Subject: Dancing toy robot, new project

Hello,

We make small moulded and electromechanical components for toy brands, on our own lines and with our own tooling. We now want a toy of our own: a dancing robot that rolls about the floor, with a mist arm and a dart arm. We plan 200,000 a year.

It should drive forward and back and spin on the spot to music, with lights in its head and wheels. On fresh cells it should reach 0.2 m/s on a hard floor and cross joints 1 mm high. The right hand blows a cool water mist, from at least 3 ml a filling. The left hand shoots a soft-tipped dart, and must not shoot nails or sticks. The arms should take different poses and hold them.

Parents buy the cells: ordinary AA (IEC LR6, up to 14.5 x 50.5 mm), for a 4.5 V supply. Please keep the draw to 5 W. With its arms down the robot must fit a box 220 mm wide, 120 deep and 200 high inside, and weigh no more than 500 g with cells.

It is sold in Europe, so EN 71-1 applies. Shoulders and elbows must stand its 0.34 N m twist, and the toy a fall from 850 mm. Children will spill water while filling it, and none may reach the electrics.

Works cost must stay under €8 without cells, or the shop price does not work.

We have machining, presswork, die casting, plastic and rubber moulding, blow moulding, sheet metal and board assembly, in house or close by. Springs, wire goods, small motors, fasteners and extrusions come from regular suppliers.

Could you send us a design with your reasons?

Kind regards,
Product manager

**Design reasoning**

## What the floor and the child ask

Taking 500 g, the toy weighs 5 N. A wheel of 32 mm radius climbing a 1 mm joint has its load √(2·32·1 − 1) = 7.9 mm behind the edge. With 2.5 N on each wheel, that needs 0.020 N m per wheel.

The arms see 0.34 N m in the twist test. The other hard cases are a fall onto a wheel, a wheel held by a child while the motor runs, and water poured beside the filler.

## Choosing the layout

| Question | Chosen | Rejected, and why |
|---|---|---|
| Dancing | Two side wheels, a motor each, and a castor in front and behind | One motor with a self-steering wheel cannot spin either way on command |
| Reduction | Three stages of 44:9, 117 to 1 | Two stages, 24 to 1, give 0.6 mN m × 24 × 0.75 = 0.011 N m at the motor's running torque; the joint needs 0.020 |
| Cells | Flat in the base, 12 mm above the floor | In the chest, about 88 mm higher, their 69 g lift the centre of mass by 13 mm |
| Arms | Posed by hand | Driven shoulders and elbows need four more motors and trains, trebling the drives against an €8 limit |
| Mist | Vibrating piezo disc fed by a wick | Boiling even 0.3 ml a minute from 20 °C takes 13 W, and the mist must be cool |
| Water | Tank in the right upper arm, above the disc | A tank in the base needs a pump and puts water beside the cells |
| Dart | Spring cocked by pushing in the dart | A powered launcher needs another drive |

## Wheels that a child can hold

Each 130-size brushed motor gives about 0.6 mN m in running. Times 117 at 65 % that is 0.045 N m, over twice the need. At 8,600 rpm the wheel turns at 74 rpm, or 0.25 m/s. There are no encoders: moves are timed, which saves cost and lets the dance drift.

At full current a stalled motor gives about 5 mN m, so a held wheel would load the last gear with 0.38 N m. The driver must stop short of that, but a child who forces the wheel may not. A toothed dog therefore slips at about 0.09 N m under a coil spring. The last mesh then carries 0.09/0.011 = 8 N on the 2.1 mm over which the teeth meet. With a form factor of 0.3 that is 8/(2.1 × 0.5 × 0.3) = 25 MPa, against a yield of about 60 for acetal and 40 for moist PA6; the stall load would bring over 100.

The gearbox splits through its shafts, so all lie in half-round seats. Pads at the wheel bearings lie between the end walls of chassis and cover, so a blow on a wheel goes into the body.

Four points never all touch a real floor. The front castor therefore floats 1.5 mm, which keeps the driven wheels down when either roller rides up 1 mm.

## Arms that click and give way

Each shoulder is a hollow journal trapped between the torso halves. A steel ball drops into a notched ring every 20°, from 28° back to 92° forward. Its spring presses with about 7 N at 10.5 mm; with flanks near 45° that holds about 0.07 N m. A filled arm of about 35 g needs less than 0.02, even with all its mass 50 mm out.

At the ends of travel a lug meets ribs in the torso. The twist test puts 0.34/0.0118 = 29 N on one rib. Elbows hold by a squeezed O-ring and stop at 45° each way.

## Water above, boards below

The tank holds π·7.7²·9.2 + π·8.9²·9.3 mm³, about 4 ml, of which wick, hoop and plug leave about 3.5. The filler is in its outer side, so the toy is laid on its left side to fill it. A cotton wick runs from it down the elbow's axis to the disc in the fist.

The disc's lead enters the waist through a notch with a 2 mm dam, behind a drip loop. A collar guards the head's leads, and two drains open in the torso's lower edge. The mist board sits in the closed base.

## A dart, and a guard against nails

The dart is 59 mm long; EN 71-1 asks at least 57 for a suction dart. The launch spring, of 0.31 N/mm, is compressed 15.9 mm when cocked and 2.9 mm when released: 4.9 N when cocked, and 0.037 J given out.

A fixed pin stands 7 mm proud of the released plunger's floor. The dart's hollow tail passes over it; a nail of 2 mm or more that goes in straight stops on it.

## Pieces and processes

At 200,000 a year moulds pay back quickly, so nearly every formed plastic piece is moulded. Shells have 1.6 mm walls and cored screw bosses. Wheel, dome, castor fork and shoulder clamp each serve twice from one design, and one lamp board serves three times.

| Pieces | Material | Process |
|---|---|---|
| Shells, chassis, wheels, gear case, keys, forks, tank | ABS | Injection moulding |
| Wheel domes, visor | PC, for light and falls | Injection moulding |
| Compound gears, clutch dogs, rollers, detent rings, plunger, latch | Acetal | Injection moulding |
| Pinions, output gears, guard pin | PA6 | Injection moulding |
| Dart shaft and cup | PP, TPE | Moulding, overmoulding |
| Filler plug, disc rings, dart grip | Silicone | Pressed in a shut mould |
| Battery contacts | Brass C260, nickel plated | Stamping |
| Output shafts | Steel C10C | Cold heading, rolled thread |
| Springs | Spring steel; stainless for detents and wick | Coiling |
| Visor diffuser | PC film | Die cutting |
| Boards | FR4 | Reflow |

We buy motors, speaker, switches, mist disc, wick, O-rings, balls, pins and fasteners.

## Leads and plugs

The main board sits on the gearbox. Plugs differ wherever a swap would do harm; the two motors share one type and the three lamps another. Head and mist leads have service loops in the waist, so they can be plugged in with the top held 60 mm up.

## Building and opening it

1. Fit contacts, switch, castors and mist board to the chassis, then the closed gearbox, lamp boards, main board and wheels.
2. Build keys, head and torso front on the loose base cover. Lay in the arms, clamp them and close the torso's back.
3. Hold this top over the chassis, plug in, lower it and drive four screws from below.

Cells change through a door with one captive screw. A new wick or disc means opening the torso and the whole right arm, because the forearm's halves are trapped in the upper arm, and that in the torso. A new disc also means lifting the top off the base, where its lead is plugged in.

## Check against the brief

| Target | Verdict |
|---|---|
| Drive both ways, spin, music, lights | Met by the layout |
| 0.2 m/s on fresh cells | Met by calculation, 0.25 m/s |
| 1 mm joints | Wheel torque suffices, but the hard ABS tread needs a friction of 7.94/31 = 0.26 at the edge. Grip and rollers to be tested; if the wheels slip, they need rubber tyres |
| Cool mist, soft-tipped dart | Provided; both to be tested |
| 3 ml of water | Open until the new filler is worked out; about 3.5 ml now, with the toy on its side |
| Spills kept off the electrics | Missed while filling: with the toy on its left side, the disc's lead runs downhill into the waist. The filler must move to the tank's top, so that the toy is filled standing, and the 3.5 ml be worked out again; then to be tested |
| No nails or sticks | Missed for sticks of 5.2 to 5.6 mm, which pass the muzzle and push on the plunger's rim, and from 5.0 mm once the dart has cocked it and been drawn out, when thinner ones can also lean on that rim and be shot. Solid ones of 2 to 5.1 mm stop on the guard pin before the latch catches; thinner wire is to be tested, but up to 1.1 mm it fits beside the pin and can be shot. The launcher must stay locked unless its own dart is in place |
| Poses held | Shoulders met by calculation; elbows to be tested |
| 4.5 V from AA cells | Met, three in series. The largest fit: three of 14.5 mm take 43.5 of the bay's 44.8, and 50.5 leaves 54 − 0.7 − 50.5 = 2.8 mm for the contact spring, which is solid at about 2 |
| 5 W | Missed until firmware and driver have two limits that the model doesn't show yet; then to be measured on fresh cells. Everything at once would take 5.7 W: motors 2.7, mist 2.0, lamps 0.5, speaker 0.5. The firmware must therefore rest the wheels while spraying, which then takes 3.0 W; dancing alone takes 3.7 W. A held wheel would add 1.8 W until it is let go, which makes 5.5 W, so the driver must hold each motor to 0.4 A, not the 0.7 A at which the dog slips, for 2 × 0.4 × 4.5 + 1.0 = 4.6 W at 4.5 V. A held wheel then stalls its motor, whose heating is to be tested; the dog slips only when a wheel is forced by hand |
| 220 x 120 x 200 mm, arms down | Met, about 195 x 99 x 172 |
| 500 g with cells | Estimated at 450 g; to be weighed |
| EN 71-1, 0.34 N m, 850 mm fall | To be tested |
| €8 | Not costed; hand-posed arms, brushed motors without encoders and repeated pieces serve it, but pieces, bought parts and assembly must be priced before release |
| 200,000 a year | The processes suit it; not shown until mould cavities, cycle times and assembly hours are worked out |

Weak spots: the castors are unsprung and the belly clears the floor by only 3 mm, so a thick rug strands the toy. With both arms raised it is about 230 mm wide, so it must be packed with them down.

The model that follows does not have the new launcher, the new filler or the two power limits yet, and all of them hold up its release.

design.py (build123d, millimetres) builds the pieces and their assembly, and ends with product, the parts list, where each made piece names the folder of its shop programs. Its other words: bodies: what moves as one, the first standing still; joins: how the copies of a body hold; joints: a tree, each at 0 in the pose drawn; stops: copies that meet at the end of a range; couples: gears, screws, belts and cables; followers: pushed along until they touch; rolls: how it runs on the floor; springs: their two ends; cables: drawn only; order: each copy with the way it comes from, and how far; show: about six seconds of the product at work; along: threaded on before the wire is fixed; yearly: how many are made in a year; spec: the ratings, loads, sizes and flows of such a product; drives: what moves each axis; tools: tool points with their payload. Part 1 of 3:

FILE: design.py
"""Dancing toy robot with a mist arm and a dart arm. It faces -y; left (+x) and right are its own."""

import functools
import math

from build123d import *


LEFT, RIGHT = 1, -1
FRONT, REAR = -1, 1
SIDES = (LEFT, RIGHT)
X, Y, Z = Vector(1, 0, 0), Vector(0, 1, 0), Vector(0, 0, 1)

# Mouldings
wall = 1.6
draft = 1
pin_draft = 0.6
shut_off_draft = 3  # on the edges of openings, where the mould's halves shut on each other
inside_r, rib_r = wall / 2, 0.5  # inside corners between walls, and at the roots of ribs and bosses
gate_well_d, gate_well_depth, gate_flat = 2, 0.6, 0.5  # a dimple or a flat keeps a gate's vestige under a face that runs
line_width, line_depth = 0.6, 0.45
# Tapping screws: thread, head, pilot hole, its depth in a shell, clearance hole, boss, well, well's outside, floor under the head
big_screw = dict(d=2.6, head=4.9, pilot=2.1, deep=13.6, clear=2.9, boss=5.2, well=5.4, tube=8, floor=1.6)
small_screw = dict(d=2, head=3.8, pilot=1.6, deep=10.4, clear=2.3, boss=4.2, well=4.3, tube=6.6, floor=1.4)
long_screw, short_screw = 8, 6
boss_socket = 1
board_thickness, volts = 1.6, 4.5

# Wheels and castors
wheel_x, wheel_width, wheel_r = 45.4, 9, 32
axle_z = wheel_r
tread_ribs, tread_depth, wheel_spokes = 90, 0.7, 5
hub_d, hub_end, hub_gate_r, hub_gate_d = 7, 61.9, 1.65, 1
dome_r, dome_top = 29, 66.6
dome_skirt = 0.6  # ends clear of the floor of its recess, so that the nut clamps the hub alone
dome_rings = [(29, 24), (25.5, 24), (21, 18), (15.5, 18), (10, 12), (4.5, 12)]  # radius, facets
nut_x, nut_well = hub_end + gate_flat + 1.4, 6.4  # an M2 lock nut holds wheel and dome against the clutch spring
castor_y, castor_trail = 36, 5.8
roller_d, roller_width = 9.5, 4.2  # set on one floor with the side wheels
roller_gate_r = 2.4
fork_width, fork_top, fork_stem_d, fork_root = 10.4, 12, 6.8, 0.5
nose_bottom, nose_bearing_top = 13.5, 19.6  # the front fork floats 1.5 under its nose: the driven wheels bear over a floor's joints up to that height
fork_stem_top, castor_washer_d, castor_washer_thickness = nose_bearing_top + 0.3, 8, 0.8

# Chassis
seam_z, belly_z = 28, 3
base_half, drum_r = 44.5, 30
skirt_x, skirt_y = 39, 25
band_x, band_r = (17, 23.5), 35
nose_low = [(5.5, -41.8), (7, -38.8), (7.6, -22)]
nose_high = [(7.7, -42.3), (9, -39.3), (9.6, -22)]
channel_x, channel_y, channel_foot, channel_step = (9.9, 16.7), (-24.2, -26.2), 9, (17, 19)  # its back below and above the step
armour_line = [(23.6, 12.3), (35.2, 12.4), (38.8, 10.6)]
cover_screws = [(20, -4.2, 68), (36, 24.5, 41)]  # x, y, top of the well

# Battery bay for three IEC LR6 (AA) cells of 14.5 x 50.5 at most
cell_d, cell_length, cell_pitch, cell_z = 14.3, 50.3, 14.8, 12
bay_x, bay_y, bay_top = 27.4, 22.4, 19.5
deck_z = bay_top + 1.5
contact_thickness, contact_width, contact_top, contact_foot = 0.4, 11.2, bay_top - 0.1 - cell_z, -5.2  # top and foot from the cells' axes
contact_x = bay_x - contact_thickness
dimple_d, dimple_height = 2.2, 0.7  # a plus pole of 1.0, the least of IEC 60086, meets it with the cell's shoulder 0.4 clear of the grooves' lips
pole_x = contact_x - dimple_height
tab_width, tab_fold, tab_radius = 3, 2.2, 0.35  # tabs pass through the deck and are folded down on it
door_thickness, door_screw_x, door_ear_top = 1.5, 33, 6.6
retainer_d, retainer_thickness = 5, 0.5  # keeps the screw on the door
switch_x, switch_z, switch_ears, switch_throw = -34.5, 10.4, 7.5, 3

# Gearbox: three stages of 9 to 44 teeth and a slipping clutch on each side
module, pinion_teeth, wheel_teeth, tooth_shift, backlash = 0.5, 9, 44, 0.45, 0.1
centres = module * (pinion_teeth + wheel_teeth) / 2
stage_ratio = wheel_teeth / pinion_teeth
motor_d, motor_flats, motor_length = 20, 15, 25  # size 130 can
motor_overall, motor_shaft, motor_boss, motor_corner = 38, 9.5, 2.3, 1  # FA-130: over its shaft, the shaft before the can, the boss behind it, the drawn can's edge
motor_x, case_wall = 29.3, 1.5
gear_face, gear_length, gear_pin_d, gear_gate_r = 2.4, 6.1, 2, 2.6
first_gear_x, second_gear_x, output_gear_x = 31.1, 34, 38
output_face, chamber_end, chamber_r = 2.2, 40.5, 12.1
dog_d, dog_length, dog_teeth, dog_tooth_height, dog_flank = 10, 3, 6, 0.55, 30
dog_x = output_gear_x + output_face
clutch_spring_length = 5.5
hub_x = dog_x + dog_length + clutch_spring_length
nose_r = 7.1
shaft_x, shaft_shoulder, shaft_end, shaft_d, shaft_flats, shaft_thread = 28.6, hub_end - 1.4, 66.4, 3.5, 2.6, 2
collar_d, collar_length = 5, 0.7
lid_screws = [(0, 4.6), (0, 21.9), (27, -16), (-27, -16)]
case_ears = [(11, -3.5), (25.5, -21.5)]
ear_width, ear_gusset = 7.6, 1.1
pad_half, pad_top = 10.8, 7  # a pad at each wheel's bearing lies between the walls of chassis and cover

# Boards
main_board_size, main_board_at, main_board_holes = (60, 23), (0, 12.2, 46.8), 24
mist_board_size, mist_board_at, mist_board_holes = (34, 16), (0, -16, 26.8), 14
lamp_board_size, lamp_board_holes = (26, 11), 9.5
wheel_lamp_x, wheel_lamp_z, arch_top = 38.4, 52, 58
key_board_size, key_board_v, key_board_holes = (42, 32), 2, [(14, -3), (14, 3.6)]
# Where the leads land, from each board's middle
sockets = {
    "battery": (-2.4, -7.6), "right motor": (5.4, -7.6), "left motor": (12.8, -7.6), "right lamp": (-24, 8), "speaker": (-14, 8),
    "keys": (-5, 8), "mist": (3, 8), "visor lamp": (11, 8), "left lamp": (24, 8)}
# JST plugs. Two leads have the same plug only where their pins are the same, so a swap does no harm
plug_series = {"battery": "XH", "right motor": "PH", "left motor": "PH", "speaker": "ZH", "mist": "ZH", "keys": "SH", "right lamp": "SH", "visor lamp": "SH", "left lamp": "SH"}
plug_sizes = {"XH": (2.5, 7), "PH": (2, 6), "ZH": (1.5, 4.5), "SH": (1, 4.3)}  # pitch, height
wire_pitch, lamp_pads, key_pads, mist_supply_pads, mist_disc_socket = 3.6, (0, -3.4), (13.5, -11.5), (-6, -5.6), (8, -5)

# Base cover. Rows: x, half depth, height above cover_z, fullness
cover_z = 22
cover_rows = [(0, 39.6, 50.5, 2.1), (11, 39.2, 50.2, 2.1), (22, 37.2, 49, 2.15), (33, 34.2, 46.4, 2.25), (45, 31.5, 42.6, 2.35)]
apron_rise, apron_crest_rise = 1.1, 1.8
apron_edge = [(0, 27.7), (14, 28.7), (23.5, 31.4), (31.5, 36), (35.8, 44), (37.2, 54), (37.3, 76)]
apron_crest = [(0, 34.2), (12, 35), (21, 38.6), (27.2, 46), (30, 56), (30.5, 76)]
skirt_edge = [(0, 28), (8, 28.2), (14.5, 29), (23.5, 31), (23.7, 22.8), (30.3, 23), (41.8, 27.4), (43, seam_z), (50, seam_z)]
key_window = [(0, 40.2), (7, 40.6), (13, 42.4), (18, 46.6), (20.7, 53), (22, 62), (22.3, 67)]
stud_at, stud_d, stud_y = (37.2, 34), 6.4, -35.2
waist_size, waist_corner, waist_y, waist_top = (66, 42), 16, 5, 82
belly_lines = [[(16.4, 68.8), (15.8, 72.6), (7.5, 74.6)], [(12.5, 69.4), (12.3, 70.3), (10.3, 71.6)], [(4.6, 80), (3.6, 78)]]
# Against spilt water, a collar stands round the head's leads and a dam round the notch for the mist disc's
waist_bore, waist_collar_d, waist_collar_top, neck_seat_z = 10, 12.6, 87.6, 84.7
notch_x, notch_width, notch_y, notch_sill, dam_height = -17, 6.4, 20, 79.5, 2

# Key panel. Its sizes run across (x), up the slope (v) and out from the barrel's middle (n)
panel_tilt, panel_z = 53, 31
panel = Pos(0, 0, panel_z) * Rot(panel_tilt, 0, 0)
key_seat_n, key_flange, key_wall, key_stem_n, key_travel = 33.4, 0.9, 1.2, 31.6, 0.3
key_shoulder_n = key_seat_n - 0.35  # each key lies on its switch, clear of the seat, so that none stays pressed
tact_size, tact_body, tact_height = 6, 3.4, 4.3
key_board_n = key_stem_n - tact_height
keys = {  # outline, middle of its switch
    "power": ([(4.6, 3.2), (8.6, 6.4), (6.7, 15.4), (-6.7, 15.4), (-8.6, 6.4), (-4.6, 3.2)], (0, 9.3)),
    "auto": ([(11.6, 10.2), (18.4, 10.8), (20, 15.8), (9.4, 15.3), (9.9, 12.8)], (14.4, 13)),
    "spray": ([(-11.6, 10.2), (-9.9, 12.8), (-9.4, 15.3), (-20, 15.8), (-18.4, 10.8)], (-14.4, 13)),
    "dance": ([(4.7, -4.2), (8, -1.1), (6.3, 0.6), (-6.3, 0.6), (-8, -1.1), (-4.7, -4.2)], (0, -1.8)),
    "music": ([(3.8, -11.3), (7.2, -8.2), (5.8, -6.7), (-5.8, -6.7), (-7.2, -8.2), (-3.8, -11.3)], (0, -9)),
}
key_seat = [(5, -13), (9.6, -8), (10.6, 6), (12, 8.4), (19.8, 9.2), (21.8, 17.4)]
bezel_lines = [[(21.5, 8.1), (11.6, 7.3), (10, 4.2), (5.8, 1.9)], [(21.5, 2.6), (12.5, 1.9), (6.4, -5.45)], [(19.5, -3.6), (12.4, -4.2), (8.6, -9.2), (4.8, -12.7)]]

# Torso. Rows on planes that fan out to the shoulder: x, below, above, drop of the fullest line, depth, fullness below and above
spine_y = 10
shoulder_x, shoulder_z, shoulder_droop = 57, 108, 20
chest_rows = [
    (0, 31, 32, 7, 38.5, 2.9, 2.1), (8, 31.3, 32, 7, 39.3, 2.8, 2.1), (16, 33.3, 32, 7, 41.8, 2.7, 2.1), (24, 35.3, 32, 7, 43.2, 2.7, 2.1),
    (32, 36.4, 32, 6, 42.6, 3, 2.05), (39.5, 35.4, 31.8, 5, 40.6, 3.1, 2.05), (46, 32, 30, 4, 37.8, 3, 2.05), (51, 27.8, 26.6, 3, 34, 2.85, 2.05),
    (54.8, 23.6, 22.7, 2, 29.3, 2.5, 2.05), (57.6, 18.5, 18.6, 1, 22.5, 2.2, 2.05)]
back_depth = 0.85  # of the front's
collar_reach, collar_z, collar_r = {FRONT: 50, REAR: 46}, 131.5, 39.5
ridge_outline, ridge_length = [(40.8, 133), (45.4, 144.2), (56.8, 140.2), (57.8, 127)], {FRONT: 13, REAR: 6}
vent_outline, vent_thickness = [(4.9, -1.85), (3.9, 1.85)], 1.4
vent_x, vent_z, vent_lean = 50.75, 138.3, 17
chest_disc_at, chest_disc_d, chest_disc_turn = (45, -28.4, 107), 14.6, 31
peg_d, peg_length, cement_gap = 4, 4, 0.08
sternum_outline, sternum_foot, sternum_lean = [(11.6, 81.3), (8.4, 97)], (0, -22.4, 81.3), 22
chest_trim_outline = [(3.4, 89), (4.3, 85.8), (5.6, 85.8), (6.2, 83.4), (8.8, 83.4), (6.3, 93.2)]
chest_trim_peg = [(2.2, 90.2), (2.2, 92)]
chest_lines = [
    [(20.3, 97.6), (19.7, 93.4), (20.8, 89.5), (22.6, 87.2), (26.4, 88.5), (29.6, 87.4), (34, 83), (33.4, 80.6), (35, 79.6)],
    [(38.8, 133.1), (42.6, 132.3), (44.3, 128.3), (48.4, 125.8), (55, 122.1), (57.2, 122.1), (58.8, 123), (59.9, 121.7), (59.7, 118.5)]]
chest_slots = [[(25.6, 86.4), (28.2, 84.6)], [(29.4, 83.7), (31.7, 81.6)]]
chest_rivets, rivet_d = [(47.2, 129.4), (55.2, 125)], 4.2
waist_pin, dowel_d, dowel_tip_y = (26, 87), 5.2, 16
torso_screws = [(41, -12, 91.5), (48, -0.5, 130)]  # where boss and well meet
drain_x, drain_width = 24, 3.6  # in the back's lower edge
tie_y, tie_width, tie_strap, tie_leads = -16, 2.5, 0.9, 3.2  # holds the mist disc's leads to a boss

# Head
head_y, head_z = 8, 127
helmet_r, band_rise, crest_rise = 42.7, 1.6, 1.8
face_r, face_wall = 40.9, 1.5
face_rim_y, face_top = head_y - 2.5, head_z + face_r - gate_flat
face_window = [(-44, 104), (-24, 131.8), (2.5, 151.8)]  # the chin band's top, seen from the side
chin_size, chin_line, chin_z = (39.2, 39), (38, 33.7), 150
crest_base = [(5.5, 149.7), (5.7, 148.9), (9, 149.2), (10.8, 153.7), (12.3, 160.7), (13.9, 165.7), (14.6, 175)]
crest_middle = [(6.8, 152.4), (8.8, 158.6), (11, 165.6), (12, 175)]
crest_top = [(5, 156.6), (7.5, 162), (9.4, 168), (10, 175)]
crest_line = [(6.8, 163.1), (4.1, 163.6), (4.3, 165.8), (0, 165.8)]
visor_outline = [(3, 128.5), (27, 141), (28.2, 148.3), (25.6, 150.8), (23.6, 150.9)]
visor_notch_z = 145.1
visor_rim = [(6, 126), (11, 122.2), (18.2, 122.2), (18.2, 133), (28.8, 139.6), (30.2, 149), (26.4, 152.7), (23, 152.8), (0, 147.1)]
visor_peg = (14, 126.6)
diffuser_y, diffuser_size, diffuser_rise, diffuser_corner, diffuser_thickness, diffuser_hole = -16, (44, 26), 7.8, 5, 0.5, 3
collar_trim_outline = [(6, 97.7), (12.4, 99.7), (12.8, 106.7), (10.5, 108.3), (5, 107.5)]
collar_trim_pegs = (7, 104.4)
helmet_screws = [(25, -6, 110), (-25, -6, 110), (0, -6, 160)]
speaker_d, speaker_z, speaker_y, speaker_height, speaker_screws = 28, 122, 44, 5, 18.5
visor_lamp_y, visor_lamp_z = 32, 143

# Shoulders
swing, twist = {LEFT: 12, RIGHT: 32}, {LEFT: 0, RIGHT: 7}
swing_back, swing_forward, click = -28, 92, 20
journal_d, journal_bore, journal_flats, shoulder_flange_d = 14, 9, 12, 19
shoulder_wall, detent_u, detent_width, detent_r = 1.9, 4.2, 3, 10.5
ball_d, detent_depth, detent_spring_length = 3, 0.55, 13
ball_u, ball_r = detent_u + detent_width / 2, detent_r - detent_depth + ball_d / 2
stub_r, stub_end = 5.8, 13.2  # the journal runs on past its ring, under a clamp that holds the arm against the ball while the torso is open
clamp_u, clamp_w, clamp_y, clamp_back, claw_thickness = 11.6, 10, -21, 9, 2.4

# Arms. Their sizes run from the upper arm's rim, z up the elbow's axis and x outward
elbow_out, elbow_down, elbow_bend, elbow_twist = 24, 16, 32, 45
egg_r, egg_height, egg_z, pauldron_r = 17.5, 21.6, 17.6, 18.8
cap_edge = [(6.2, 44), (5.2, 36), (3.6, 28), (3.4, 20.6), (1.8, 18.6), (2, 12), (4.6, 10.2), (7.6, 7.8), (9.1, 4.2), (10.5, 2.3), (24, 2.3), (24, 44)]
cap_z, crown_z, crown_r, cap_line_r = 21, 19.4, 12.4, 15.6
cap_line_floor = [(7.6, crown_z + 2), (8.3, 29), (10.7, 36)]
cap_peg, cap_peg_d, cap_peg_tip, cap_post_x = (-8.4, 20.5), 3.4, 4.5, -2.2  # the peg runs through the cap's fin into a socket
upper_arm_screws = [(-11, 0, 12.3), (-1.8, 0, 34.7)]
upper_arm_rivets = [(4.6, 4.4), (-7, 4.6)]
neck_r, neck_z, neck_grooves = 9.6, -4.5, (-6.6, -2.3, 2.3, 6.6)
elbow_flange_r, elbow_flange_z, elbow_bore, elbow_top = 8.2, (2.5, 4), 10, 7.2
o_ring_bore, o_ring_cord, o_ring_z, o_ring_squeeze = 13, 1.5, 5.2, 0.28
forearm_rows = {  # radius, z
    LEFT: [(10.2, neck_z), (13.2, -6.4), (15.4, -10.5), (16.8, -17), (17.1, -25), (15.9, -34), (12.9, -41)],
    RIGHT: [(10.2, neck_z), (12.8, -6.4), (15, -10.5), (16.3, -17), (16.1, -25), (14.9, -33), (13, -41), (10.8, -48)]}
forearm_screws = {LEFT: [(10.4, 0, -24.2), (-10.4, 0, -24.2)], RIGHT: [(9.3, 0, -21), (-9.3, 0, -21)]}
launcher_lines = [
    [(-18, -33), (-5.4, -31.6), (2, -31), (5, -30.2), (7.4, -28.5), (10, -23.9), (13, -18.4), (18.5, -13.4)],
    [(-18, -35.6), (-5.4, -34.1), (2.6, -33.4), (6.4, -32.4), (9.2, -30.2), (12.1, -25), (14.8, -20), (18.5, -16)]]
gauntlet_ridges = [(16.4, -19), (15.7, -28.5), (13.8, -38)]
plate_rows = [(11, -7), (15.9, -10.6), (17.5, -15.5), (17.8, -22), (17.7, -30), (17.3, -38), (16.7, -45), (16, -50.4)]
plate_outline = [(3.6, -52), (6.8, -48.6), (8.8, -27.5), (10.4, -25), (10.4, -6)]
fist_disc_z, fist_disc_y, fist_disc_d = -17.8, -18.2, 12.2
strip_outline, strip_pegs = [(1.8, -47.4), (3.2, -29.8)], (-33, -43)
thumb_outline, thumb_y = [(2, -52.4), (3.4, -46.6)], (8, 10)

# Dart launcher, cocked
dart_length, dart_tip_z, dart_d, dart_head_d, dart_cup_d, dart_cup_length = 59, -67, 5, 6.4, 10.2, 8.5  # EN 71-1 asks 57 at least of a suction dart
dart_tail_z, dart_tail_d, dart_band_z = dart_tip_z + dart_length, 4.5, -43.5
grip_bore, grip_lip = 4.65, 0.8  # a silicone lip holds the dart's band with about 0.6 N; the thinner tail runs free
plunger_d, plunger_collar_d, plunger_stroke, plunger_overrun = 8, 11, 13, 0.8
plunger_top, plunger_mouth, launch_seat_z = dart_tail_z + 1.4, -31, 4.2
guard_d, guard_tip_z, guard_neck, guard_guide_d = 2.2, dart_tail_z - plunger_stroke - 7, 3, 5.4
latch_z, latch_thickness, latch_half, latch_back, latch_travel = -16, 2, 7.5, 8, 2
button_z, button_d, button_seat_y = latch_z - latch_thickness / 2, 6.8, -14.4
latch_spring_length = 6.5
muzzle_d, muzzle_flange_z, muzzle_face_z, muzzle_teeth = 21.4, -37.6, -47.4, 8

# Mist unit
tank_r, tank_wall, tank_back, tank_seam = 10.3, 1.3, -5, 5.5
filler_bore, filler_top, knob_d, knob_height, knob_flutes, vent_d = 8, 18.8, 14.2, 7.6, 8, 0.6
feed_d, feed_top = 7.2, 12
hoop_d, hoop_width, hoop_top, hoop_wall = 6.2, 2.4, 27.4, 1.2  # stands in the tank round the wick's end, and seats its spring
piezo_d, piezo_thickness, piezo_z = 16, 0.6, -35.7
ring_height, ring_squeeze = 1.5, 0.25  # a silicone ring on each face of the disc
mist_floor_z, mist_seat_z = piezo_z + ring_height - ring_squeeze, piezo_z - piezo_thickness - ring_height + ring_squeeze
mist_cup_r, mist_wall = 9, 1.2
catch_z, catch_width, catch_barb = -29.5, 3.4, 0.8  # the nozzle snaps on, and comes off to change wick or disc
wick_d, wick_length = 4, 57
nozzle_d, nozzle_tip_z = 13.6, -49.2


# ---------------------------------------------------------------- shapes that many pieces use

VIEWS = {"x": (Plane.YZ, 1), "y": (Plane.XZ, -1), "z": (Plane.XY, 1)}


def tan(angle):
    return math.tan(math.radians(angle))


def polar(r, angle):
    return r * math.cos(math.radians(angle)), r * math.sin(math.radians(angle))


def both(half):
    """The whole of a symmetric outline, from its +x half."""
    return [*half, *((-x, y) for x, y in half[::-1] if x)]


def box_outline(x0, x1, y0, y1):
    return [(x0, y0), (x1, y0), (x1, y1), (x0, y1)]


def shifted(points, by, closed=True):
    """A line of points moved sideways, to the right of its way, with mitred corners."""
    spots, moved = [Vector(*p) for p in points], []
    for k, spot in enumerate(spots):
        before = spot - spots[k - 1] if closed or k else spots[1] - spot
        after = spots[(k + 1) % len(spots)] - spot if closed or k < len(spots) - 1 else before
        a, b = before.normalized().cross(Z), after.normalized().cross(Z)
        spot += (a + b) * (by / (1 + a.dot(b)))
        moved.append((spot.X, spot.Y))
    return moved


def grown(outline, by):
    area = sum(a[0] * b[1] - a[1] * b[0] for a, b in zip(outline, outline[1:] + outline[:1]))
    return shifted(outline, math.copysign(1, area) * by)


def stroke(points, width=line_width):
    """The outline of an engraved line."""
    return shifted(points, width / 2, False) + shifted(points, -width / 2, False)[::-1]


def prism(axis, outline, start, end, taper=0, radius=0):
    """An outline seen along the axis, drawn from start to end; it shrinks by taper on the way."""
    plane, sign = VIEWS[axis]
    shrink = abs(end - start) * tan(taper)
    with BuildPart() as part:
        for at, inset in [(start, 0), (end, shrink)][: 2 if taper else 1]:
            with BuildSketch(plane.offset(sign * at)) as sketch:
                Polygon(*grown(outline, -inset), align=None)
                if radius:
                    fillet(sketch.vertices(), radius)
        if taper:
            loft(ruled=True)
        else:
            extrude(amount=end - start, dir=plane.z_dir * sign)
    return part.part.solid()


def curved_prism(half, start, end, flare=0):
    """A U seen from the front, a smooth curve through the points of its +x half, drawn along y."""
    points = [(-x, z) for x, z in half[:0:-1]] + half
    with BuildPart() as part:
        for y, wider in ((start, 0), (end, abs(end - start) * tan(flare))):
            with BuildSketch(Plane.XZ.offset(-y)):
                with BuildLine():
                    curve = Spline(shifted(points, wider, False))
                    Line(curve @ 1, curve @ 0)
                make_face()
        loft(ruled=True)
    return part.part.solid()


def block(x0, x1, y0, y1, z0, z1):
    return Solid.make_box(abs(x1 - x0), abs(y1 - y0), abs(z1 - z0), Plane((min(x0, x1), min(y0, y1), min(z0, z1))))


def pin(at, way, d, length, widen=0):
    """A round pin, d across at its start, that widens by an angle."""
    plane = Plane(at, z_dir=way)
    if widen:
        return Solid.make_cone(d / 2, d / 2 + length * tan(widen), length, plane)
    return Solid.make_cylinder(d / 2, length, plane)


def gate_well(at, way):
    """A dimple for the gate, in a face that looks that way."""
    return pin(at, -way, gate_well_d, gate_well_depth, -15)


def ball(centre, r):
    return Solid.make_sphere(r, Plane(centre, x_dir=(1, 0, -1), z_dir=Y))


def turned(profile, corners=(), radius=inside_r):
    """A profile of (radius, z) turned about z; those of its points that are listed as corners are rounded."""
    with BuildPart() as part:
        with BuildSketch(Plane.XZ) as sketch:
            Polygon(*profile, align=None)
            if corners:
                fillet([sketch.vertices().sort_by_distance(corner)[0] for corner in corners], radius)
        revolve()
    return part.part.solid()


def joined(first, *others):
    return Compound(first.fuse(*others).solids())


def less(first, *others):
    return Compound(first.cut(*others).solids())


def cored(room, *features, radius=rib_r):
    """A room less the ribs or bosses that stand in it, with their roots rounded."""
    left = less(room, *features)
    return left.fillet(radius, new_edges(room, *features, combined=left))


def blended(body, *features, radius=rib_r):
    """A body with what grows out of it, rounded where they meet."""
    whole = joined(body, *features)
    return whole.fillet(radius, new_edges(body, *features, combined=whole))


def common(first, second):
    return Compound([solid for found in first.intersect(second) for solid in found.solids()])


def pair(*shapes):
    """Features of the left side, with their mirror images."""
    return [copy for shape in shapes for copy in (shape, shape.mirror(Plane.YZ))]


def twins(places):
    return [(side * x, *rest) for x, *rest in places for side in SIDES]


def beyond(y, side):
    """All that lies behind (REAR) or before (FRONT) a seam."""
    return block(-120, 120, y, y + side * 90, -90, 200)


def arch(plane, low, high, peak, depth, full_low, full_high, past):
    """Half a shell's section: from low to high along the seam, deepest at peak, with draft. It runs past the seam."""
    points = []
    for end, n, steps in ((low, full_low, range(1, 8)), (high, full_high, range(8, 0, -1))):
        for step in steps:
            along, out = polar(1, 90 * step / 8)
            r = (abs(along) ** n + out**n) ** (-1 / n)
            points.append((peak + (end - peak) * r * along * (1 - 0.03 * r * out), depth * r * out))
    spots = [plane.from_local_coords(p) for p in [(low - 0.05, -past), *points, (high + 0.05, -past)]]
    return Wire([Edge.make_spline(spots, parameters=list(range(len(spots)))), Edge.make_line(spots[-1], spots[0])])


def posts(places, screw, length=45):
    """Screw bosses of a front shell; their tips enter the sockets of the rear one."""
    return [pin((x, y + boss_socket, z), -Y, screw["boss"], length, pin_draft) for x, y, z in places]


def deep_pilot(at, way, screw):
    """The hole for a tapping screw. The bosses are so short that it cores them down to the wall, and the other shell's well reaches in to them."""
    return pin(at, way, screw["pilot"] + 0.05, screw["deep"], -pin_draft)


def pilots(places, screw):
    return [deep_pilot((x, y + boss_socket, z), -Y, screw) for x, y, z in places]


def wells(places, screw, length=60):
    return [pin(at, Y, screw["tube"], length, pin_draft) for at in places]


def well_hole(at, way, screw, length=60):
    """Socket, clearance hole and well for a screw, from the boss outward."""
    floor = boss_socket + screw["floor"]
    socket, clear, well = screw["boss"] / 2 + 0.15, screw["clear"] / 2, screw["well"] / 2
    profile = [(0, -1), (socket, -1), (socket, boss_socket), (clear, boss_socket), (clear, floor), (well, floor), (well + length * tan(pin_draft), floor + length), (0, floor + length)]
    return Plane(at, z_dir=way).location * turned(profile)


def well_holes(places, screw):
    return [well_hole(at, Y, screw) for at in places]


# ---------------------------------------------------------------- base


@functools.cache
def barrel(inset=0):
    """The base cover's skin, or a surface that far inside it."""
    rows = [(-x, *rest) for x, *rest in cover_rows[:0:-1]] + cover_rows
    return Solid.make_loft([arch(Plane((x, 0, cover_z), Y, X), inset - half, half - inset, 0, high - inset, n, n, 2.5 + inset / 2) for x, half, high, n in rows])


def waist(inset=0, bottom=50):
    width, depth = waist_size
    outline = grown(box_outline(-width / 2, width / 2, waist_y - depth / 2, waist_y + depth / 2), -inset)
    return prism("z", outline, waist_top - inset, bottom, -draft, waist_corner - inset)


def cover_body(inset=0):
    half = base_half - inset
    ends = prism("y", both([(half + 0.1, 18), (half - 0.6, 76)]), -50, 50)
    return joined(common(barrel(inset), ends), waist(inset))


def cover_room():
    """Rounded under the waist's top and along both end walls."""
    room = cover_body(wall).solid()
    faces = room.faces().sort_by(Axis.X)
    arches = [end.edges().sort_by(SortBy.LENGTH)[-1] for end in (faces[0], faces[-1])]
    return room.fillet(inside_r, faces.sort_by(Axis.Z)[-1].edges() + arches)


def below_cover():
    """What lies under the cover's lower edge: the skirts hang down in front."""
    return joined(prism("y", both(skirt_edge + [(50, 5)])[::-1], -60, -20), block(-50, 50, -20, 60, 5, seam_z))


def lamp_arch(grow=0):
    """The opening in the cover's end for the wheel's light; its two steps hold the gearbox's pad down."""
    step = axle_z + pad_top + 0.05
    foot, neck, lean = pad_half + 0.2, nose_r + 0.4, tan(shut_off_draft)
    outline = [(foot + (step - 20) * lean, 20), (foot, step), (neck, step), (neck - (55 - step) * lean, 55), (5, arch_top)]
    return prism("x", grown(both(outline), grow), base_half - 3.5, base_half + 2)


def waist_pin_holes(start=head_y - 1):
    return [pin((x, start, z), Y, dowel_d + 0.3, spine_y - start + 0.5) for x, z in twins([waist_pin])]


def waist_notch(grow=0):
    """In the waist's back edge; the disc's plug passes it."""
    half = notch_width / 2 + grow
    return prism("z", box_outline(notch_x - half, notch_x + half, notch_y - grow, 30), notch_sill, waist_top + dam_height + 1, -draft)


def make_base_cover():
    lug_x, lug_z = waist_pin
    front = waist_y - waist_size[1] / 2
    lamp_top = wheel_lamp_z + lamp_board_size[1] / 2
    with BuildPart() as cover:
        add(cover_body())
        # The apron, in two steps round the keys; it runs on over the back
        for rise, edge in ((apron_rise, apron_edge), (apron_crest_rise, apron_crest)):
            behind = prism("y", both([(edge[-1][0] + 0.7, 21), (edge[-1][0] + 0.4, 75)]), -1, 50)
            add(common(barrel(-rise), joined(curved_prism(edge, -50, 0, 0.7), behind)))
        # Belly plates on the waist, and the two studs
        add(common(waist(-0.6), prism("y", both([(26, 62), (25.5, 80.4)]), front - 2, 0)))
        add(common(waist(-1.1), prism("y", both([(20, 62), (19.5, 73.6), (8.5, 77), (4.6, 77), (5.2, 80)]), front - 2, 0)))
        add([less(prism("y", stroke(both(line)), front - 2, 0), waist(-0.7)) for line in belly_lines], mode=Mode.SUBTRACT)
        stud = turned([(0, 0), (stud_d / 2 - 0.7, 0), (stud_d / 2, -0.7), (stud_d / 2 + 0.3, -5), (0, -5)])
        add([Plane((x, stud_y, z), z_dir=-Y).location * stud for x, z in twins([stud_at])])
        # Screw bosses, and ribs that keep the lamp boards in their slots
        bosses = [pin((x, y, top - boss_socket), Z, big_screw["boss"], 42, pin_draft) for x, y, top in twins(cover_screws)]
        keepers = pair(prism("z", box_outline(wheel_lamp_x - 1.5, base_half, 9.4, 10.6), lamp_top + 0.2, 68, -pin_draft))
        add(less(cored(cover_room(), *bosses), *keepers), mode=Mode.SUBTRACT)
        add(less(below_cover(), *bosses), mode=Mode.SUBTRACT)
        # Lugs that the torso's dowels pin, the collar that the head sits on, and the dam
        lug = [(lug_x - 4.6, waist_top - 0.5), (lug_x + 4.6, waist_top - 0.5), (lug_x + 4.4, lug_z + 2), (lug_x + 2, lug_z + 4.4), (lug_x - 1.6, lug_z + 4.4), (lug_x - 4.4, lug_z + 1.2)]
        sides = prism("x", [(head_y + 0.05, 81), (spine_y - 0.05, 81), (spine_y - 0.2, 93), (head_y + 0.2, 93)], 15, 35)
        add(pair(common(prism("y", lug, head_y - 1, spine_y + 1), sides)))
        r = waist_collar_d / 2
        add(Pos(0, head_y, 0) * turned([(0, waist_top - 0.5), (r + 1.1, waist_top - 0.5), (r + 1, neck_seat_z), (r, neck_seat_z), (r - 0.05, waist_collar_top - 0.3), (r - 0.35, waist_collar_top), (0, waist_collar_top)]))
        add(common(common(waist_notch(1.2), Pos(0, 0, dam_height) * waist(0.1)), block(-40, 0, 0, 30, waist_top - 0.5, 90)))
        holes = [deep_pilot((x, y, top - boss_socket), Z, big_screw) for x, y, top in twins(cover_screws)]
        holes += [pin((0, head_y, waist_collar_top), -Z, waist_bore, 9, draft), waist_notch(), curved_prism(key_window, -9, -45, 0.7)]
        add(holes + waist_pin_holes() + pair(lamp_arch()), mode=Mode.SUBTRACT)
    return cover.part


def about_axle(profile):
    """A profile of (radius, x) turned about the axle."""
    return Plane((0, 0, axle_z), x_dir=Z, z_dir=X).location * turned(profile)


def nose(inset, side):
    """The castor's housing, in front or behind."""
    with BuildPart() as part:
        for z, half in ((nose_bottom + inset, nose_low), (seam_z - 0.1 + inset, nose_high)):
            with BuildSketch(Plane.XY.offset(z)):
                Polygon(*grown([(x, -side * y) for x, y in both(half)], -inset), align=None)
        loft(ruled=True)
    return part.part.solid()


def bands():
    inner, outer = band_x
    return pair(about_axle([(22, inner - 0.2), (band_r - 0.6, inner + 0.2), (band_r, inner + 0.8), (band_r, outer - 0.8), (band_r - 0.6, outer - 0.2), (22, outer + 0.2)]))


def tub(inset=0):
    """The chassis' drum and the flat skirt under it."""
    half = base_half - inset
    drum = common(pin((-50, 0, axle_z), X, 2 * (drum_r - inset), 100), prism("y", both([(half - 0.4, belly_z + inset), (half, axle_z + 2)]), -40, 40))
    return joined(drum, prism("z", grown(box_outline(-skirt_x, skirt_x, -skirt_y, skirt_y), -inset), belly_z + inset, 18, -draft, 4.5 - inset))


def bay():
    """The room for the cells, rounded where its long walls meet the deck."""
    room = prism("z", box_outline(-bay_x, bay_x, -bay_y, bay_y), bay_top, 0, -pin_draft)
    return room.fillet(inside_r, room.edges().group_by(Axis.Z)[-1].sort_by(SortBy.LENGTH)[-2:])


def door_pocket(grow=0):
    """For the door's ear, with room for the gate at its end."""
    return prism("z", grown(box_outline(bay_x - 2, door_screw_x + 3.8 + gate_flat, -4.3, 4.3), grow), door_ear_top + grow, 0, -draft)


def chassis_room(inset=wall):
    """The room in the chassis: over the battery bay, and down into the noses and bands."""
    roof = deck_z - wall + inset
    over_bay = prism("y", both([(bay_x + inset + 0.2, 0), (bay_x + inset - 0.1, roof)]), -45, 45)
    drawn = prism("z", box_outline(band_x[0] + inset, band_x[1] - inset, -45, 45), axle_z + 3, 10, pin_draft + 0.3)
    pockets = joined(*pair(common(drawn, pin((0, 0, axle_z), X, 2 * (band_r - inset - 0.2), 30))), nose(inset, FRONT), nose(inset, REAR))
    bearings = [prism("x", [(side * (castor_y - 5.4), 5), (side * 50, 5), (side * 50, nose_bearing_top - wall + inset), (side * (castor_y - 5.1), nose_bearing_top - wall + inset)], -12, 12) for side in (FRONT, REAR)]
    behind = prism("x", both([(bay_y + inset + 0.4, 0), (bay_y + inset - 0.1, 40)]), -45, 45)
    pockets = less(pockets, behind, *bearings, block(-45, 45, -45, 45, -10, 11 + inset), block(-45, 45, -45, 45, axle_z + 2, 70))
    channels = pair(prism("z", box_outline(channel_x[0] - inset, channel_x[1] + inset, -45, channel_y[1] + inset), axle_z + 3, 10, -pin_draft))
    return joined(less(tub(inset), over_bay, door_pocket(inset), *channels), *pockets.solids())


def contact_windows(grow=0):
    """Slots in the bay's ends for the leads and the door's tabs. Their sides lean apart and into the bay, and on through the deck."""
    sill, top, inner = belly_z + wall + 0.1 - grow, deck_z + 1, bay_x - 0.1 - grow
    lean = prism("y", [(inner, sill), (bay_x + 5, sill), (bay_x + 5, top), (inner - (top - sill) * tan(shut_off_draft), top)], -30, 30)
    return pair(*(common(lean, prism("z", box_outline(bay_x - 2, bay_x + 3 + grow, y - 3 - grow, y + 3 + grow), sill, top, -shut_off_draft)) for y in (-cell_pitch, cell_pitch)))


def swivel_bores(grow=0):
    return [pin((0, side * castor_y, fork_top - 1), Z, fork_stem_d + 0.18 + 2 * grow, 9, pin_draft) for side in (FRONT, REAR)]


def make_chassis():
    door_top = belly_z + door_thickness
    with BuildPart() as chassis:
        add(tub())
        add(common(joined(*bands()), block(-45, 45, -45, 45, 7, axle_z - 1.6)))
        add([nose(0, FRONT), nose(0, REAR), pin((0, castor_y, fork_top), Z, fork_width, nose_bottom - fork_top + 0.5)])
        # Armour beside the bands, and small pads on the skirt
        slope = prism("x", [(-20, 25), (-30.6, 25), (-28.1, 16.5), (-27, 9.6), (-20, 9.6)], 20, 43)
        armour = common(slope, prism("y", [(23, 24.5), (30.4, 24.5), (30.6, 16.6), (40.4, 14.2), (40.8, 11), (37, 9.8), (23, 11.4)], -20, -32, draft))
        add(pair(less(armour, less(prism("y", stroke(armour_line), -20, -32), Pos(0, line_depth, 0) * slope))))
        add(pair(prism("y", box_outline(channel_x[0], band_x[0] + 0.5, channel_foot - 1.8, channel_foot - 0.05), 1 - skirt_y, channel_y[1], draft)))
        add(pair(prism("y", box_outline(24.6, 34.4, 4.8, 8.4), -skirt_y + 0.5, -skirt_y - 0.7, radius=1.2)))
        # The ledge that the cover sits on, and the wells of its rear screws
        ledge = seam_z - wall
        add(common(barrel(0), prism("z", box_outline(0.4 - base_half, base_half - 0.4, 10, 45), ledge, seam_z)))
        add(pair(common(barrel(wall + 0.25), block(band_x[1] - 1, base_half - 2.2, -45, -15, ledge, seam_z))))
        add([pin((x, y, belly_z), Z, big_screw["tube"] + 0.6, seam_z - belly_z, pin_draft) for x, y, _ in twins(cover_screws[1:])])
        add([block(-50, 50, -20, 50, seam_z, 40), *pair(block(band_x[1] + 0.1, 50, -50, -20, seam_z, 40)), block(0.1 - band_x[0], band_x[0] - 0.1, -50, -20, seam_z, 40)], mode=Mode.SUBTRACT)
        # Bosses for gearbox, mist board, door and switch
        rear_wells = [pin((x, y, seam_z + 1), -Z, big_screw["tube"] + 0.2, seam_z, pin_draft) for x, y, _ in twins(cover_screws[1:])]
        add(less(chassis_room(), *rear_wells), mode=Mode.SUBTRACT)
        small = [(x, y, axle_z - wall, deck_z - 0.5) for x, y in twins(case_ears)] + [(side * mist_board_holes, *mist_board_at[1:], deck_z - 0.5) for side in SIDES]
        small += [(switch_x, y, switch_z, belly_z + 1) for y in (-switch_ears, switch_ears)]
        add([pin((x, y, top), -Z, small_screw["boss"], top - foot, draft) for x, y, top, foot in small])
        add([pin((x, y, top), -Z, big_screw["tube"], top - (bay_top + 0.5 if y < 0 else seam_z - 0.5), pin_draft) for x, y, top in twins(cover_screws)])
        add(pin((door_screw_x, 0, door_ear_top + 7), -Z, big_screw["boss"], 6.5, draft))
        # Battery bay with the grooves for its contacts
        guides = []
        for side in SIDES:
            lip, back = side * (contact_x - 1.15), side * (contact_x - 0.2)
            for y in (-cell_pitch * 1.5, -side * cell_pitch / 2, cell_pitch * 1.5):
                for outline in (box_outline(lip, back, y - 2.7, y + 2.7), box_outline(lip, side * (bay_x + 1), y - 1.45, y + 1.45)):
                    guides.append(prism("z", outline, door_top + 0.1, bay_top + 1, -pin_draft))
        saddles = [prism("x", [(y - 0.5, 16.4), (y + 0.5, 16.4), (y + 0.8, 20), (y - 0.8, 20)], -16, 16) for y in (-cell_pitch / 2, cell_pitch / 2)]
        add([less(bay(), *guides, *saddles), door_pocket(), *contact_windows(), *tab_slots()], mode=Mode.SUBTRACT)
        holes = [pin((x, y, top), -Z, small_screw["pilot"] + 0.05, 6.2 if top < 12 else 5.6, -pin_draft) for x, y, top, _ in small]
        holes += [well_hole((x, y, top), -Z, big_screw, top - 2.6 - (bay_top - 1 if y < 0 else 0)) for x, y, top in twins(cover_screws)]
        holes += [pin((door_screw_x, 0, door_ear_top - 1), Z, big_screw["pilot"] + 0.1, 9, -pin_draft), block(switch_x - 2, switch_x + 2, -3.6, 3.6, 0, 6)]
        holes.append(pin((door_screw_x, 0, door_ear_top - 1), Z, retainer_d + 0.3, retainer_thickness + 1))
        holes += [pin((0, side * castor_y, foot), Z, fork_stem_d + 0.3 + 2 * fork_root, fork_root + 0.1, -45) for side, foot in ((FRONT, nose_bottom), (REAR, fork_top))]
        holes += swivel_bores() + pair(pin((base_half - 3, 0, axle_z), X, 2 * nose_r + 0.4, 5))
        add(holes, mode=Mode.SUBTRACT)
        # The dark channels beside the nose, and its ladder
        back = prism("x", [(channel_y[0], 5), *zip(channel_y, channel_step), (channel_y[1], 35), (-40, 35), (-40, 5)], 5, 20)
        add(pair(common(prism("y", box_outline(*channel_x, channel_foot, 30), channel_y[0] + 0.1, -37, -draft), back)), mode=Mode.SUBTRACT)
        rungs = [(24, 21.2, 3.3), (20.8, 18, 3.6), (17.6, 14.8, 3.9)]
        add([prism("x", [(-43, top), (-41.4, top), (-41.7, foot), (-43, foot)], -half, half) for top, foot, half in rungs], mode=Mode.SUBTRACT)
    return chassis.part


def make_battery_door():
    top = belly_z + door_thickness
    with BuildPart() as door:
        with BuildSketch(Plane.XY.offset(belly_z)):
            with Locations((0.25, 0)):
                RectangleRounded(2 * bay_x - 0.7, 2 * bay_y - 0.2, 1)
        extrude(amount=door_thickness)
        add(prism("z", box_outline(bay_x + 0.1, door_screw_x + 3.7, -4, 4), belly_z, door_ear_top, draft))
        add(block(bay_x - 1, bay_x + 1, -3.9, 3.9, belly_z, top))
        tab = [(2 - bay_x, top - 0.5), (0.65 - bay_x, top - 0.5), (0.65 - bay_x, top + 0.3), (-bay_x - 1.8, top + 0.3), (-bay_x - 1.8, top + 1.3), (1.4 - bay_x, top + 1.4)]
        add([prism("y", tab, y - 2.6, y + 2.6) for y in (-cell_pitch, cell_pitch)])
        add([pin((door_screw_x, 0, belly_z), Z, big_screw["well"], door_ear_top - belly_z - 1.4), pin((door_screw_x, 0, belly_z), Z, big_screw["clear"], 5)], mode=Mode.SUBTRACT)
    return door.part


def contact_poles(cells):
    return [(k - (cells - 1) / 2) * cell_pitch for k in range(cells)]


def tab_slots(grow=0):
    """Through the deck, over each pole."""
    half = tab_width / 2 + 0.3 + grow
    return pair(*(prism("z", box_outline(contact_x - 0.2 - grow, bay_x + 0.7 + grow, y - half, y + half), bay_top - 0.5, deck_z + 1, -pin_draft) for y in contact_poles(3)))


def tab_bend():
    """Where a tab's fold begins, and the length of the tab beyond that while it is straight."""
    return deck_z + 0.05 - tab_radius - cell_z, math.pi / 2 * (tab_radius + contact_thickness / 2) + tab_fold


def contact_outline(cells, tip):
    """A plate with a tab over each pole; +x goes in first."""
    edge, half = (contact_width + (cells - 1) * cell_pitch) / 2, tab_width / 2
    tabs = [corner for y in contact_poles(cells) for corner in ((contact_top, y - half), (tip, y - half), (tip, y + half), (contact_top, y + half))]
    return [(contact_foot, edge), (contact_foot, -edge), (contact_top - 0.8, -edge), (contact_top, 0.8 - edge), *tabs, (contact_top, edge - 0.8), (contact_top - 0.8, edge)]


def make_contact(cells, folded=True):
    """Its back is at z = 0; the dimples face the cells."""
    t, (bend, straight) = contact_thickness, tab_bend()
    with BuildPart() as contact:
        with BuildSketch():
            Polygon(*contact_outline(cells, bend if folded else bend + straight), align=None)
        extrude(amount=t, dir=Z)
        for y in contact_poles(cells):
            add(pin((0, y, t + dimple_height), -Z, dimple_d, dimple_height, 45))
            add(pin((0, y, dimple_height), -Z, dimple_d, dimple_height, 45), mode=Mode.SUBTRACT)
            if folded:
                with BuildSketch(Plane.XZ.offset(-y)):
                    with Locations((bend, t + tab_radius)):
                        Circle(tab_radius + t)
                        Circle(tab_radius, mode=Mode.SUBTRACT)
                        Rectangle(2, 2, align=(Align.MIN, Align.MAX), mode=Mode.INTERSECT)
                    with Locations((bend + tab_radius, t + tab_radius)):
                        Rectangle(t, tab_fold, align=Align.MIN)
                extrude(amount=tab_width / 2, both=True)
    return contact.part


def make_end_contact():
    return make_contact(1)


def make_bridge_contact():
    return make_contact(2)


def fork_slot():
    half = roller_width / 2 + 0.2
    return common(prism("x", [(-12, -12), (6, -12), (6, 9.2), (-2.7, 9.8), (-4.9, 10), (-12, 10)], -4, 4), prism("y", both([(half + 23 * tan(draft), -12), (half, 11)]), -13, 7))


def make_castor_fork():
    """About the swivel's axis, from the floor; the roller trails toward -y."""
    axle, top = (-castor_trail, roller_d / 2), fork_top - 0.05
    r = fork_stem_d / 2
    with BuildPart() as fork:
        with BuildSketch(Plane.YZ) as side:
            Polygon((4.4, top), (-4.8, top), (-9.2, 6.2), (-8.8, 1.9), (-2.9, 1.7), (4.4, 8.2), align=None)
            fillet(side.vertices().sort_by(Axis.Y)[:4], 2.4)
        extrude(amount=fork_width / 2, both=True, taper=draft)
        # The stem flares at its root
        add(turned([(0, top - 0.5), (r + fork_root, top - 0.5), (r + fork_root, top), (r, top + fork_root), (r, fork_stem_top - 0.3), (r - 0.3, fork_stem_top), (0, fork_stem_top)]))
        add([fork_slot(), pin((-6, *axle), X, gear_pin_d - 0.02, 12), pin((0, 0, fork_stem_top), -Z, big_screw["pilot"], short_screw)], mode=Mode.SUBTRACT)
    return fork.part


def make_roller():
    with BuildPart() as roller:
        Cylinder(roller_d / 2, roller_width)
        fillet(roller.edges().filter_by(GeomType.CIRCLE), 1.2)
        Hole(gear_pin_d / 2 + 0.1)
        add(gate_well((roller_gate_r, 0, roller_width / 2), Z), mode=Mode.SUBTRACT)  # behind the fork's cheek
    return roller.part


def square_socket(play, start, end, widen=0):
    """The hole for the output shaft's square; it widens from its end to its start."""
    half = (shaft_flats + play) / 2
    return common(prism("z", box_outline(-half, half, -half, half), end, start, -widen), pin((0, 0, end), -Z, shaft_d + play, end - start, widen))


def make_wheel():
    """About the axle; z runs outward from the robot's middle."""
    outer, root, pitch = wheel_x + wheel_width, wheel_r - tread_depth, 360 / tread_ribs
    with BuildPart() as wheel:
        for z, lean in ((wheel_x, 0), (outer - 1.2, 0.2)):
            with BuildSketch(Plane.XY.offset(z)):
                Polygon(*(polar(r - lean, pitch * (k + part - math.copysign(lean / 6, part))) for k in range(tread_ribs) for r, part in ((root, -0.38), (wheel_r, -0.2), (wheel_r, 0.2), (root, 0.38))), align=None)
        loft(ruled=True)
        add(turned([(0, outer - 1.3), (root - 0.3, outer - 1.3), (root - 0.4, outer - 0.5), (root - 0.9, outer), (0, outer)]))
        # Hollow toward the body, with open spokes that let the light through
        add(pin((0, 0, outer - 2.4), -Z, 2 * (root - wall - 0.1), wheel_width, draft), mode=Mode.SUBTRACT)
        add(pin((0, 0, outer - 0.9), Z, 2 * dome_r + 0.3, 2), mode=Mode.SUBTRACT)
        with BuildSketch(Plane.XY.offset(outer)):
            Circle(dome_r - 2)
            Circle(hub_d / 2 + 2, mode=Mode.SUBTRACT)
            with PolarLocations(dome_r / 2, wheel_spokes):
                Rectangle(dome_r, 4, mode=Mode.SUBTRACT)
        extrude(amount=-3, mode=Mode.SUBTRACT)
        add(turned([(0, hub_x), (hub_d / 2 - 0.3, hub_x), (hub_d / 2, hub_x + 0.3), (hub_d / 2 + 0.05, outer - 1), (hub_d / 2 - 0.05, hub_end), (0, hub_end)]))
        add([square_socket(0.1, hub_x, shaft_shoulder, pin_draft), pin((0, 0, shaft_shoulder), Z, shaft_thread + 0.2, 3)], mode=Mode.SUBTRACT)
    return wheel.part


def dome_room(inset=wall):
    height = dome_top - wheel_x - wheel_width
    r = (dome_r**2 + height**2) / (2 * height)
    return Solid.make_sphere(r - inset - 0.4, Plane((0, 0, dome_top - r)))

def make_dome():
    rim = wheel_x + wheel_width
    r = (dome_r**2 + (dome_top - rim) ** 2) / (2 * (dome_top - rim))
    corners = [(*polar(ring, 360 * (k + row % 2 / 2) / count), dome_top - r + math.sqrt(r**2 - ring**2)) for row, (ring, count) in enumerate(dome_rings) for k in range(count)]
    corners += [(*polar(dome_r, 360 * k / dome_rings[0][1]), rim - dome_skirt) for k in range(dome_rings[0][1])]
    with BuildPart() as dome:
        ConvexPolyhedron(corners, align=None)
        add(less(dome_room(), pin((0, 0, hub_end), Z, nut_well + 2.6, 5.5, draft)), mode=Mode.SUBTRACT)
        add([pin((0, 0, nut_x), Z, nut_well, 4, draft), pin((0, 0, hub_end - 1), Z, shaft_thread + 0.2, 4)], mode=Mode.SUBTRACT)
        # A pocket over the wheel's gate, and a flat on one corner of the skirt for the dome's own
        add([pin((0, 0, hub_end), Z, 2 * hub_gate_r + hub_gate_d + 0.1, gate_flat), block(dome_r - gate_flat, dome_r + 1, -9, 9, wheel_x, dome_top)], mode=Mode.SUBTRACT)
    return dome.part


# ---------------------------------------------------------------- keys


@functools.cache
def panel_skin(inset):
    return panel.inverse() * barrel(inset)


def bezel_back(inset=0):
    """What lies behind the bezel's plate."""
    return common(panel_skin(wall + 1.6 - inset), block(-30, 30, -24, 28, 15, 45))


def make_key_bezel():
    face = both([(6, -13.9), (13, -11.2), (17.6, -5.6), (20.3, 2.4), (21.7, 15), (21.8, 19.6)])
    window = panel.inverse() * curved_prism([*shifted(key_window[:-1], -0.2, False), (key_window[-1][0] - 0.2, key_window[-1][1] - 0.2)], -9, -45, 0.7)
    rim = both([(8, -17.4), (16, -14), (21, -7), (23.6, 2), (24.6, 19.4)])
    seat = both(key_seat)
    with BuildPart() as bezel:
        add(common(common(panel_skin(-0.3), prism("z", face, 26, 42, draft, 2)), window))
        add([less(prism("z", stroke(both(line), 0.8), 30, 42), panel_skin(0.2)) for line in bezel_lines], mode=Mode.SUBTRACT)
        # The rim behind the cover, the keys' seat and the board's bosses
        add(common(panel_skin(wall + 0.08), prism("z", rim, 24, 42)))
        add(less(joined(bezel_back(), common(panel_skin(wall + 0.3), prism("z", seat, 24, 42))), prism("z", grown(seat, 0.5), key_seat_n, 42)), mode=Mode.SUBTRACT)
        add([common(panel_skin(wall + 0.6), pin((x, v, key_board_n), Z, small_screw["boss"], 10, draft)) for x, v in twins(key_board_holes)])
        holes = [prism("z", grown(outline, 0.2), key_seat_n - 1.5, 42, -pin_draft, 0.9) for outline, _ in keys.values()]
        add(holes + [pin((x, v, key_board_n), Z, small_screw["pilot"] + 0.05, 6, -pin_draft) for x, v in twins(key_board_holes)], mode=Mode.SUBTRACT)
    return bezel.part


def make_key(name):
    outline, (x, v) = keys[name]
    foot = key_shoulder_n - key_flange
    with BuildPart() as key:
        add(common(panel_skin(-1.3), prism("z", outline, key_shoulder_n, 42, draft, 0.7)))
        add(prism("z", grown(outline, 0.8), foot, key_shoulder_n, radius=1))
        stem = prism("z", box_outline(x - 0.6, x + 0.6, v - 8, v + 8), foot - 1, 42, -pin_draft)
        pockets = less(common(panel_skin(0.1), prism("z", grown(outline, -key_wall), foot - 0.5, 40, pin_draft)), stem).solids()
        if name == "power":  # the largest, and the one that is struck most; its pockets are rounded
            pockets = [pocket.fillet(key_wall / 2, pocket.edges() - pocket.faces().sort_by(Axis.Z)[0].edges()) for pocket in pockets]
        add(pockets, mode=Mode.SUBTRACT)
        add(block(x - 0.55, x + 0.55, v - 1.3, v + 1.3, key_stem_n, foot + 0.5))
    return key.part


def make_power_key():
    return make_key("power")


def make_auto_key():
    return make_key("auto")


def make_spray_key():
    return make_key("spray")


def make_dance_key():
    return make_key("dance")


def make_music_key():
    return make_key("music")


# ---------------------------------------------------------------- gearbox


def gear_outline(teeth, shift, addendum):
    """Involute teeth of 20 degrees, with one tooth on +x."""
    pitch_r = module * teeth / 2
    base_r, root_r, tip_r = pitch_r * math.cos(math.radians(20)), pitch_r + module * (shift - 1.25), pitch_r + module * (shift + addendum)
    thickness = module * (math.pi / 2 + 2 * shift * tan(20)) - backlash / 2

    def half_angle(r):
        roll = math.acos(min(base_r / r, 1))
        return math.degrees(thickness / (2 * pitch_r) + tan(20) - math.radians(20) - math.tan(roll) + roll)

    foot = max(base_r, root_r + 0.1)
    flank = [(r, half_angle(r)) for r in (foot, (foot + tip_r) / 2, tip_r)]
    root = half_angle(foot) + math.degrees(0.04 / root_r)
    edges = []
    for k in range(teeth):
        at = 360 * k / teeth
        up, down = [polar(r, at - a) for r, a in flank], [polar(r, at + a) for r, a in flank[::-1]]
        before, after, following = polar(root_r, at - root), polar(root_r, at + root), polar(root_r, at + 360 / teeth - root)
        edges += [Edge.make_line(before, up[0]), Edge.make_three_point_arc(*up), Edge.make_line(up[2], down[0])]
        edges += [Edge.make_three_point_arc(*down), Edge.make_line(down[2], after), Edge.make_line(after, following)]
    return Face(Wire(edges))


def pinion_outline():
    return gear_outline(pinion_teeth, tooth_shift, 0.8)


def wheel_outline():
    return gear_outline(wheel_teeth, -tooth_shift, 1)


def make_pinion():
    with BuildPart() as pinion:
        extrude(pinion_outline(), amount=gear_face + 0.4)
        Hole(gear_pin_d / 2 - 0.03)  # pressed on the motor's knurl
    return pinion.part


def make_compound_gear():
    with BuildPart() as gear:
        extrude(wheel_outline(), amount=gear_face)
        add(turned([(3.6, gear_face - 0.9), (8.6, gear_face - 0.9), (8.8, gear_face), (3.4, gear_face)]), mode=Mode.SUBTRACT)
        extrude(pinion_outline(), amount=gear_length)
        Hole(gear_pin_d / 2 + 0.06)
        add(gate_well((gear_gate_r, 0, 0), -Z), mode=Mode.SUBTRACT)
    return gear.part


def dog_ridges(z, grow=0):
    """The clutch's face teeth. Greased, under 20 N, and with the dog's drag on the square, they slip at about 0.09 N m."""
    foot = 1.15 + grow
    ridge = prism("x", both([(foot, z), (foot - dog_tooth_height / tan(dog_flank), z + dog_tooth_height + grow)]), 2.7 - grow, dog_d / 2 - 0.2 + 10 * grow)
    return [Rot(0, 0, 360 * k / dog_teeth) * ridge for k in range(dog_teeth)]


def make_output_gear():
    with BuildPart() as gear:
        extrude(wheel_outline(), amount=output_face)
        add(turned([(5.8, output_face - 0.7), (8.6, output_face - 0.7), (8.8, output_face), (5.6, output_face)]), mode=Mode.SUBTRACT)
        add(dog_ridges(output_face))
        Hole(shaft_d / 2 + 0.06)
    return gear.part


def make_clutch_dog():
    with BuildPart() as dog:
        add(turned([(0, 0), (dog_d / 2, 0), (dog_d / 2, dog_length), (2.45, dog_length), (2.35, dog_length + 1.4), (0, dog_length + 1.4)]))
        add(dog_ridges(0, 0.04) + [square_socket(0.2, 0, dog_length + 2)], mode=Mode.SUBTRACT)
    return dog.part


def shaft_profile(tip=shaft_thread / 2):
    """The first gear's pin, the collar, the body and the threaded tip."""
    collar, end, r = output_gear_x - collar_length, gear_pin_d / 2, shaft_d / 2
    inner = [(0, shaft_x), (end - 0.2, shaft_x), (end, shaft_x + 0.2), (end, collar), (collar_d / 2, collar), (collar_d / 2, output_gear_x), (r, output_gear_x)]
    return inner + [(r, shaft_shoulder - 0.2), (r - 0.2, shaft_shoulder), (tip, shaft_shoulder), (tip, shaft_end - 0.2), (tip - 0.2, shaft_end), (0, shaft_end)]


def make_output_shaft():
    with BuildPart() as shaft:
        add(turned(shaft_profile()))
        with BuildSketch(Plane.XY.offset(dog_x)):
            Circle(shaft_d)
            Rectangle(shaft_flats, shaft_flats, mode=Mode.SUBTRACT)
        extrude(amount=shaft_shoulder - dog_x, mode=Mode.SUBTRACT)
    return shaft.part


def trough(y0, y1, r, x0, x1, corner, height=None):
    """A round-ended chamber along x, split at z = 0, with draft on its ends and their corners rounded."""
    with BuildPart() as part:
        with BuildSketch(Plane.YZ.offset(x0 - 1)):
            with Locations(((y0 + y1) / 2, 0)):
                SlotOverall(y1 - y0 + 2 * r, 2 * r) if y1 > y0 else Circle(r)
        extrude(amount=x1 - x0 + 2)
        high = height or r + 1
        lean = high * tan(pin_draft)
        add(prism("y", [(x0, 0), (x0 + lean, -high), (x1 - lean, -high), (x1, 0), (x1 - lean, high), (x0 + lean, high)], -40, 40), mode=Mode.INTERSECT)
        if corner:
            ends = part.faces().filter_by(Axis.X, tolerance=draft)
            fillet([edge for edge in ends.edges() if edge.bounding_box().size.Z > 0 or edge.center().Z], corner)
    return part.part.solid()


@functools.cache
def gear_chambers(grow):
    """The gearbox's rooms about the axle: motors behind it, second gears before it. With grow, their walls."""
    gears, corner = motor_x + case_wall - grow, 0 if grow else inside_r
    motors = trough(centres, centres, motor_d / 2 + 0.1 + grow, -motor_x - 0.1 - grow, motor_x + 0.1 + grow, corner, motor_flats / 2 + 0.1 + grow)
    train = trough(-centres, 0, chamber_r + grow, gears, chamber_end + 1.4 * grow, corner)
    pinion = trough(0, centres, 3.6 + grow, gears, motor_x + motor_shaft + 0.6 + grow, corner)
    clutch = trough(0, 0, nose_r - case_wall + grow, chamber_end - 1, hub_x + 0.5 + grow, corner)
    return joined(motors, *pair(train, pinion, clutch))


def shaft_seats(grow=0):
    seats = [(motor_x - 1, centres, 6.15, 3), (shaft_x - 0.5, 0, gear_pin_d + 0.12, 4), (hub_x, 0, hub_d + 0.25, 4), (motor_x + 0.3, -centres, gear_pin_d, 12.2)]
    return pair(*(pin((x - grow, y, 0), X, d + 2 * grow, length + 2 * grow) for x, y, d, length in seats))


def bearing_pads(height):
    return pair(prism("z", box_outline(chamber_end + 1, base_half - 0.1, -pad_half, pad_half), 0, height, pin_draft))
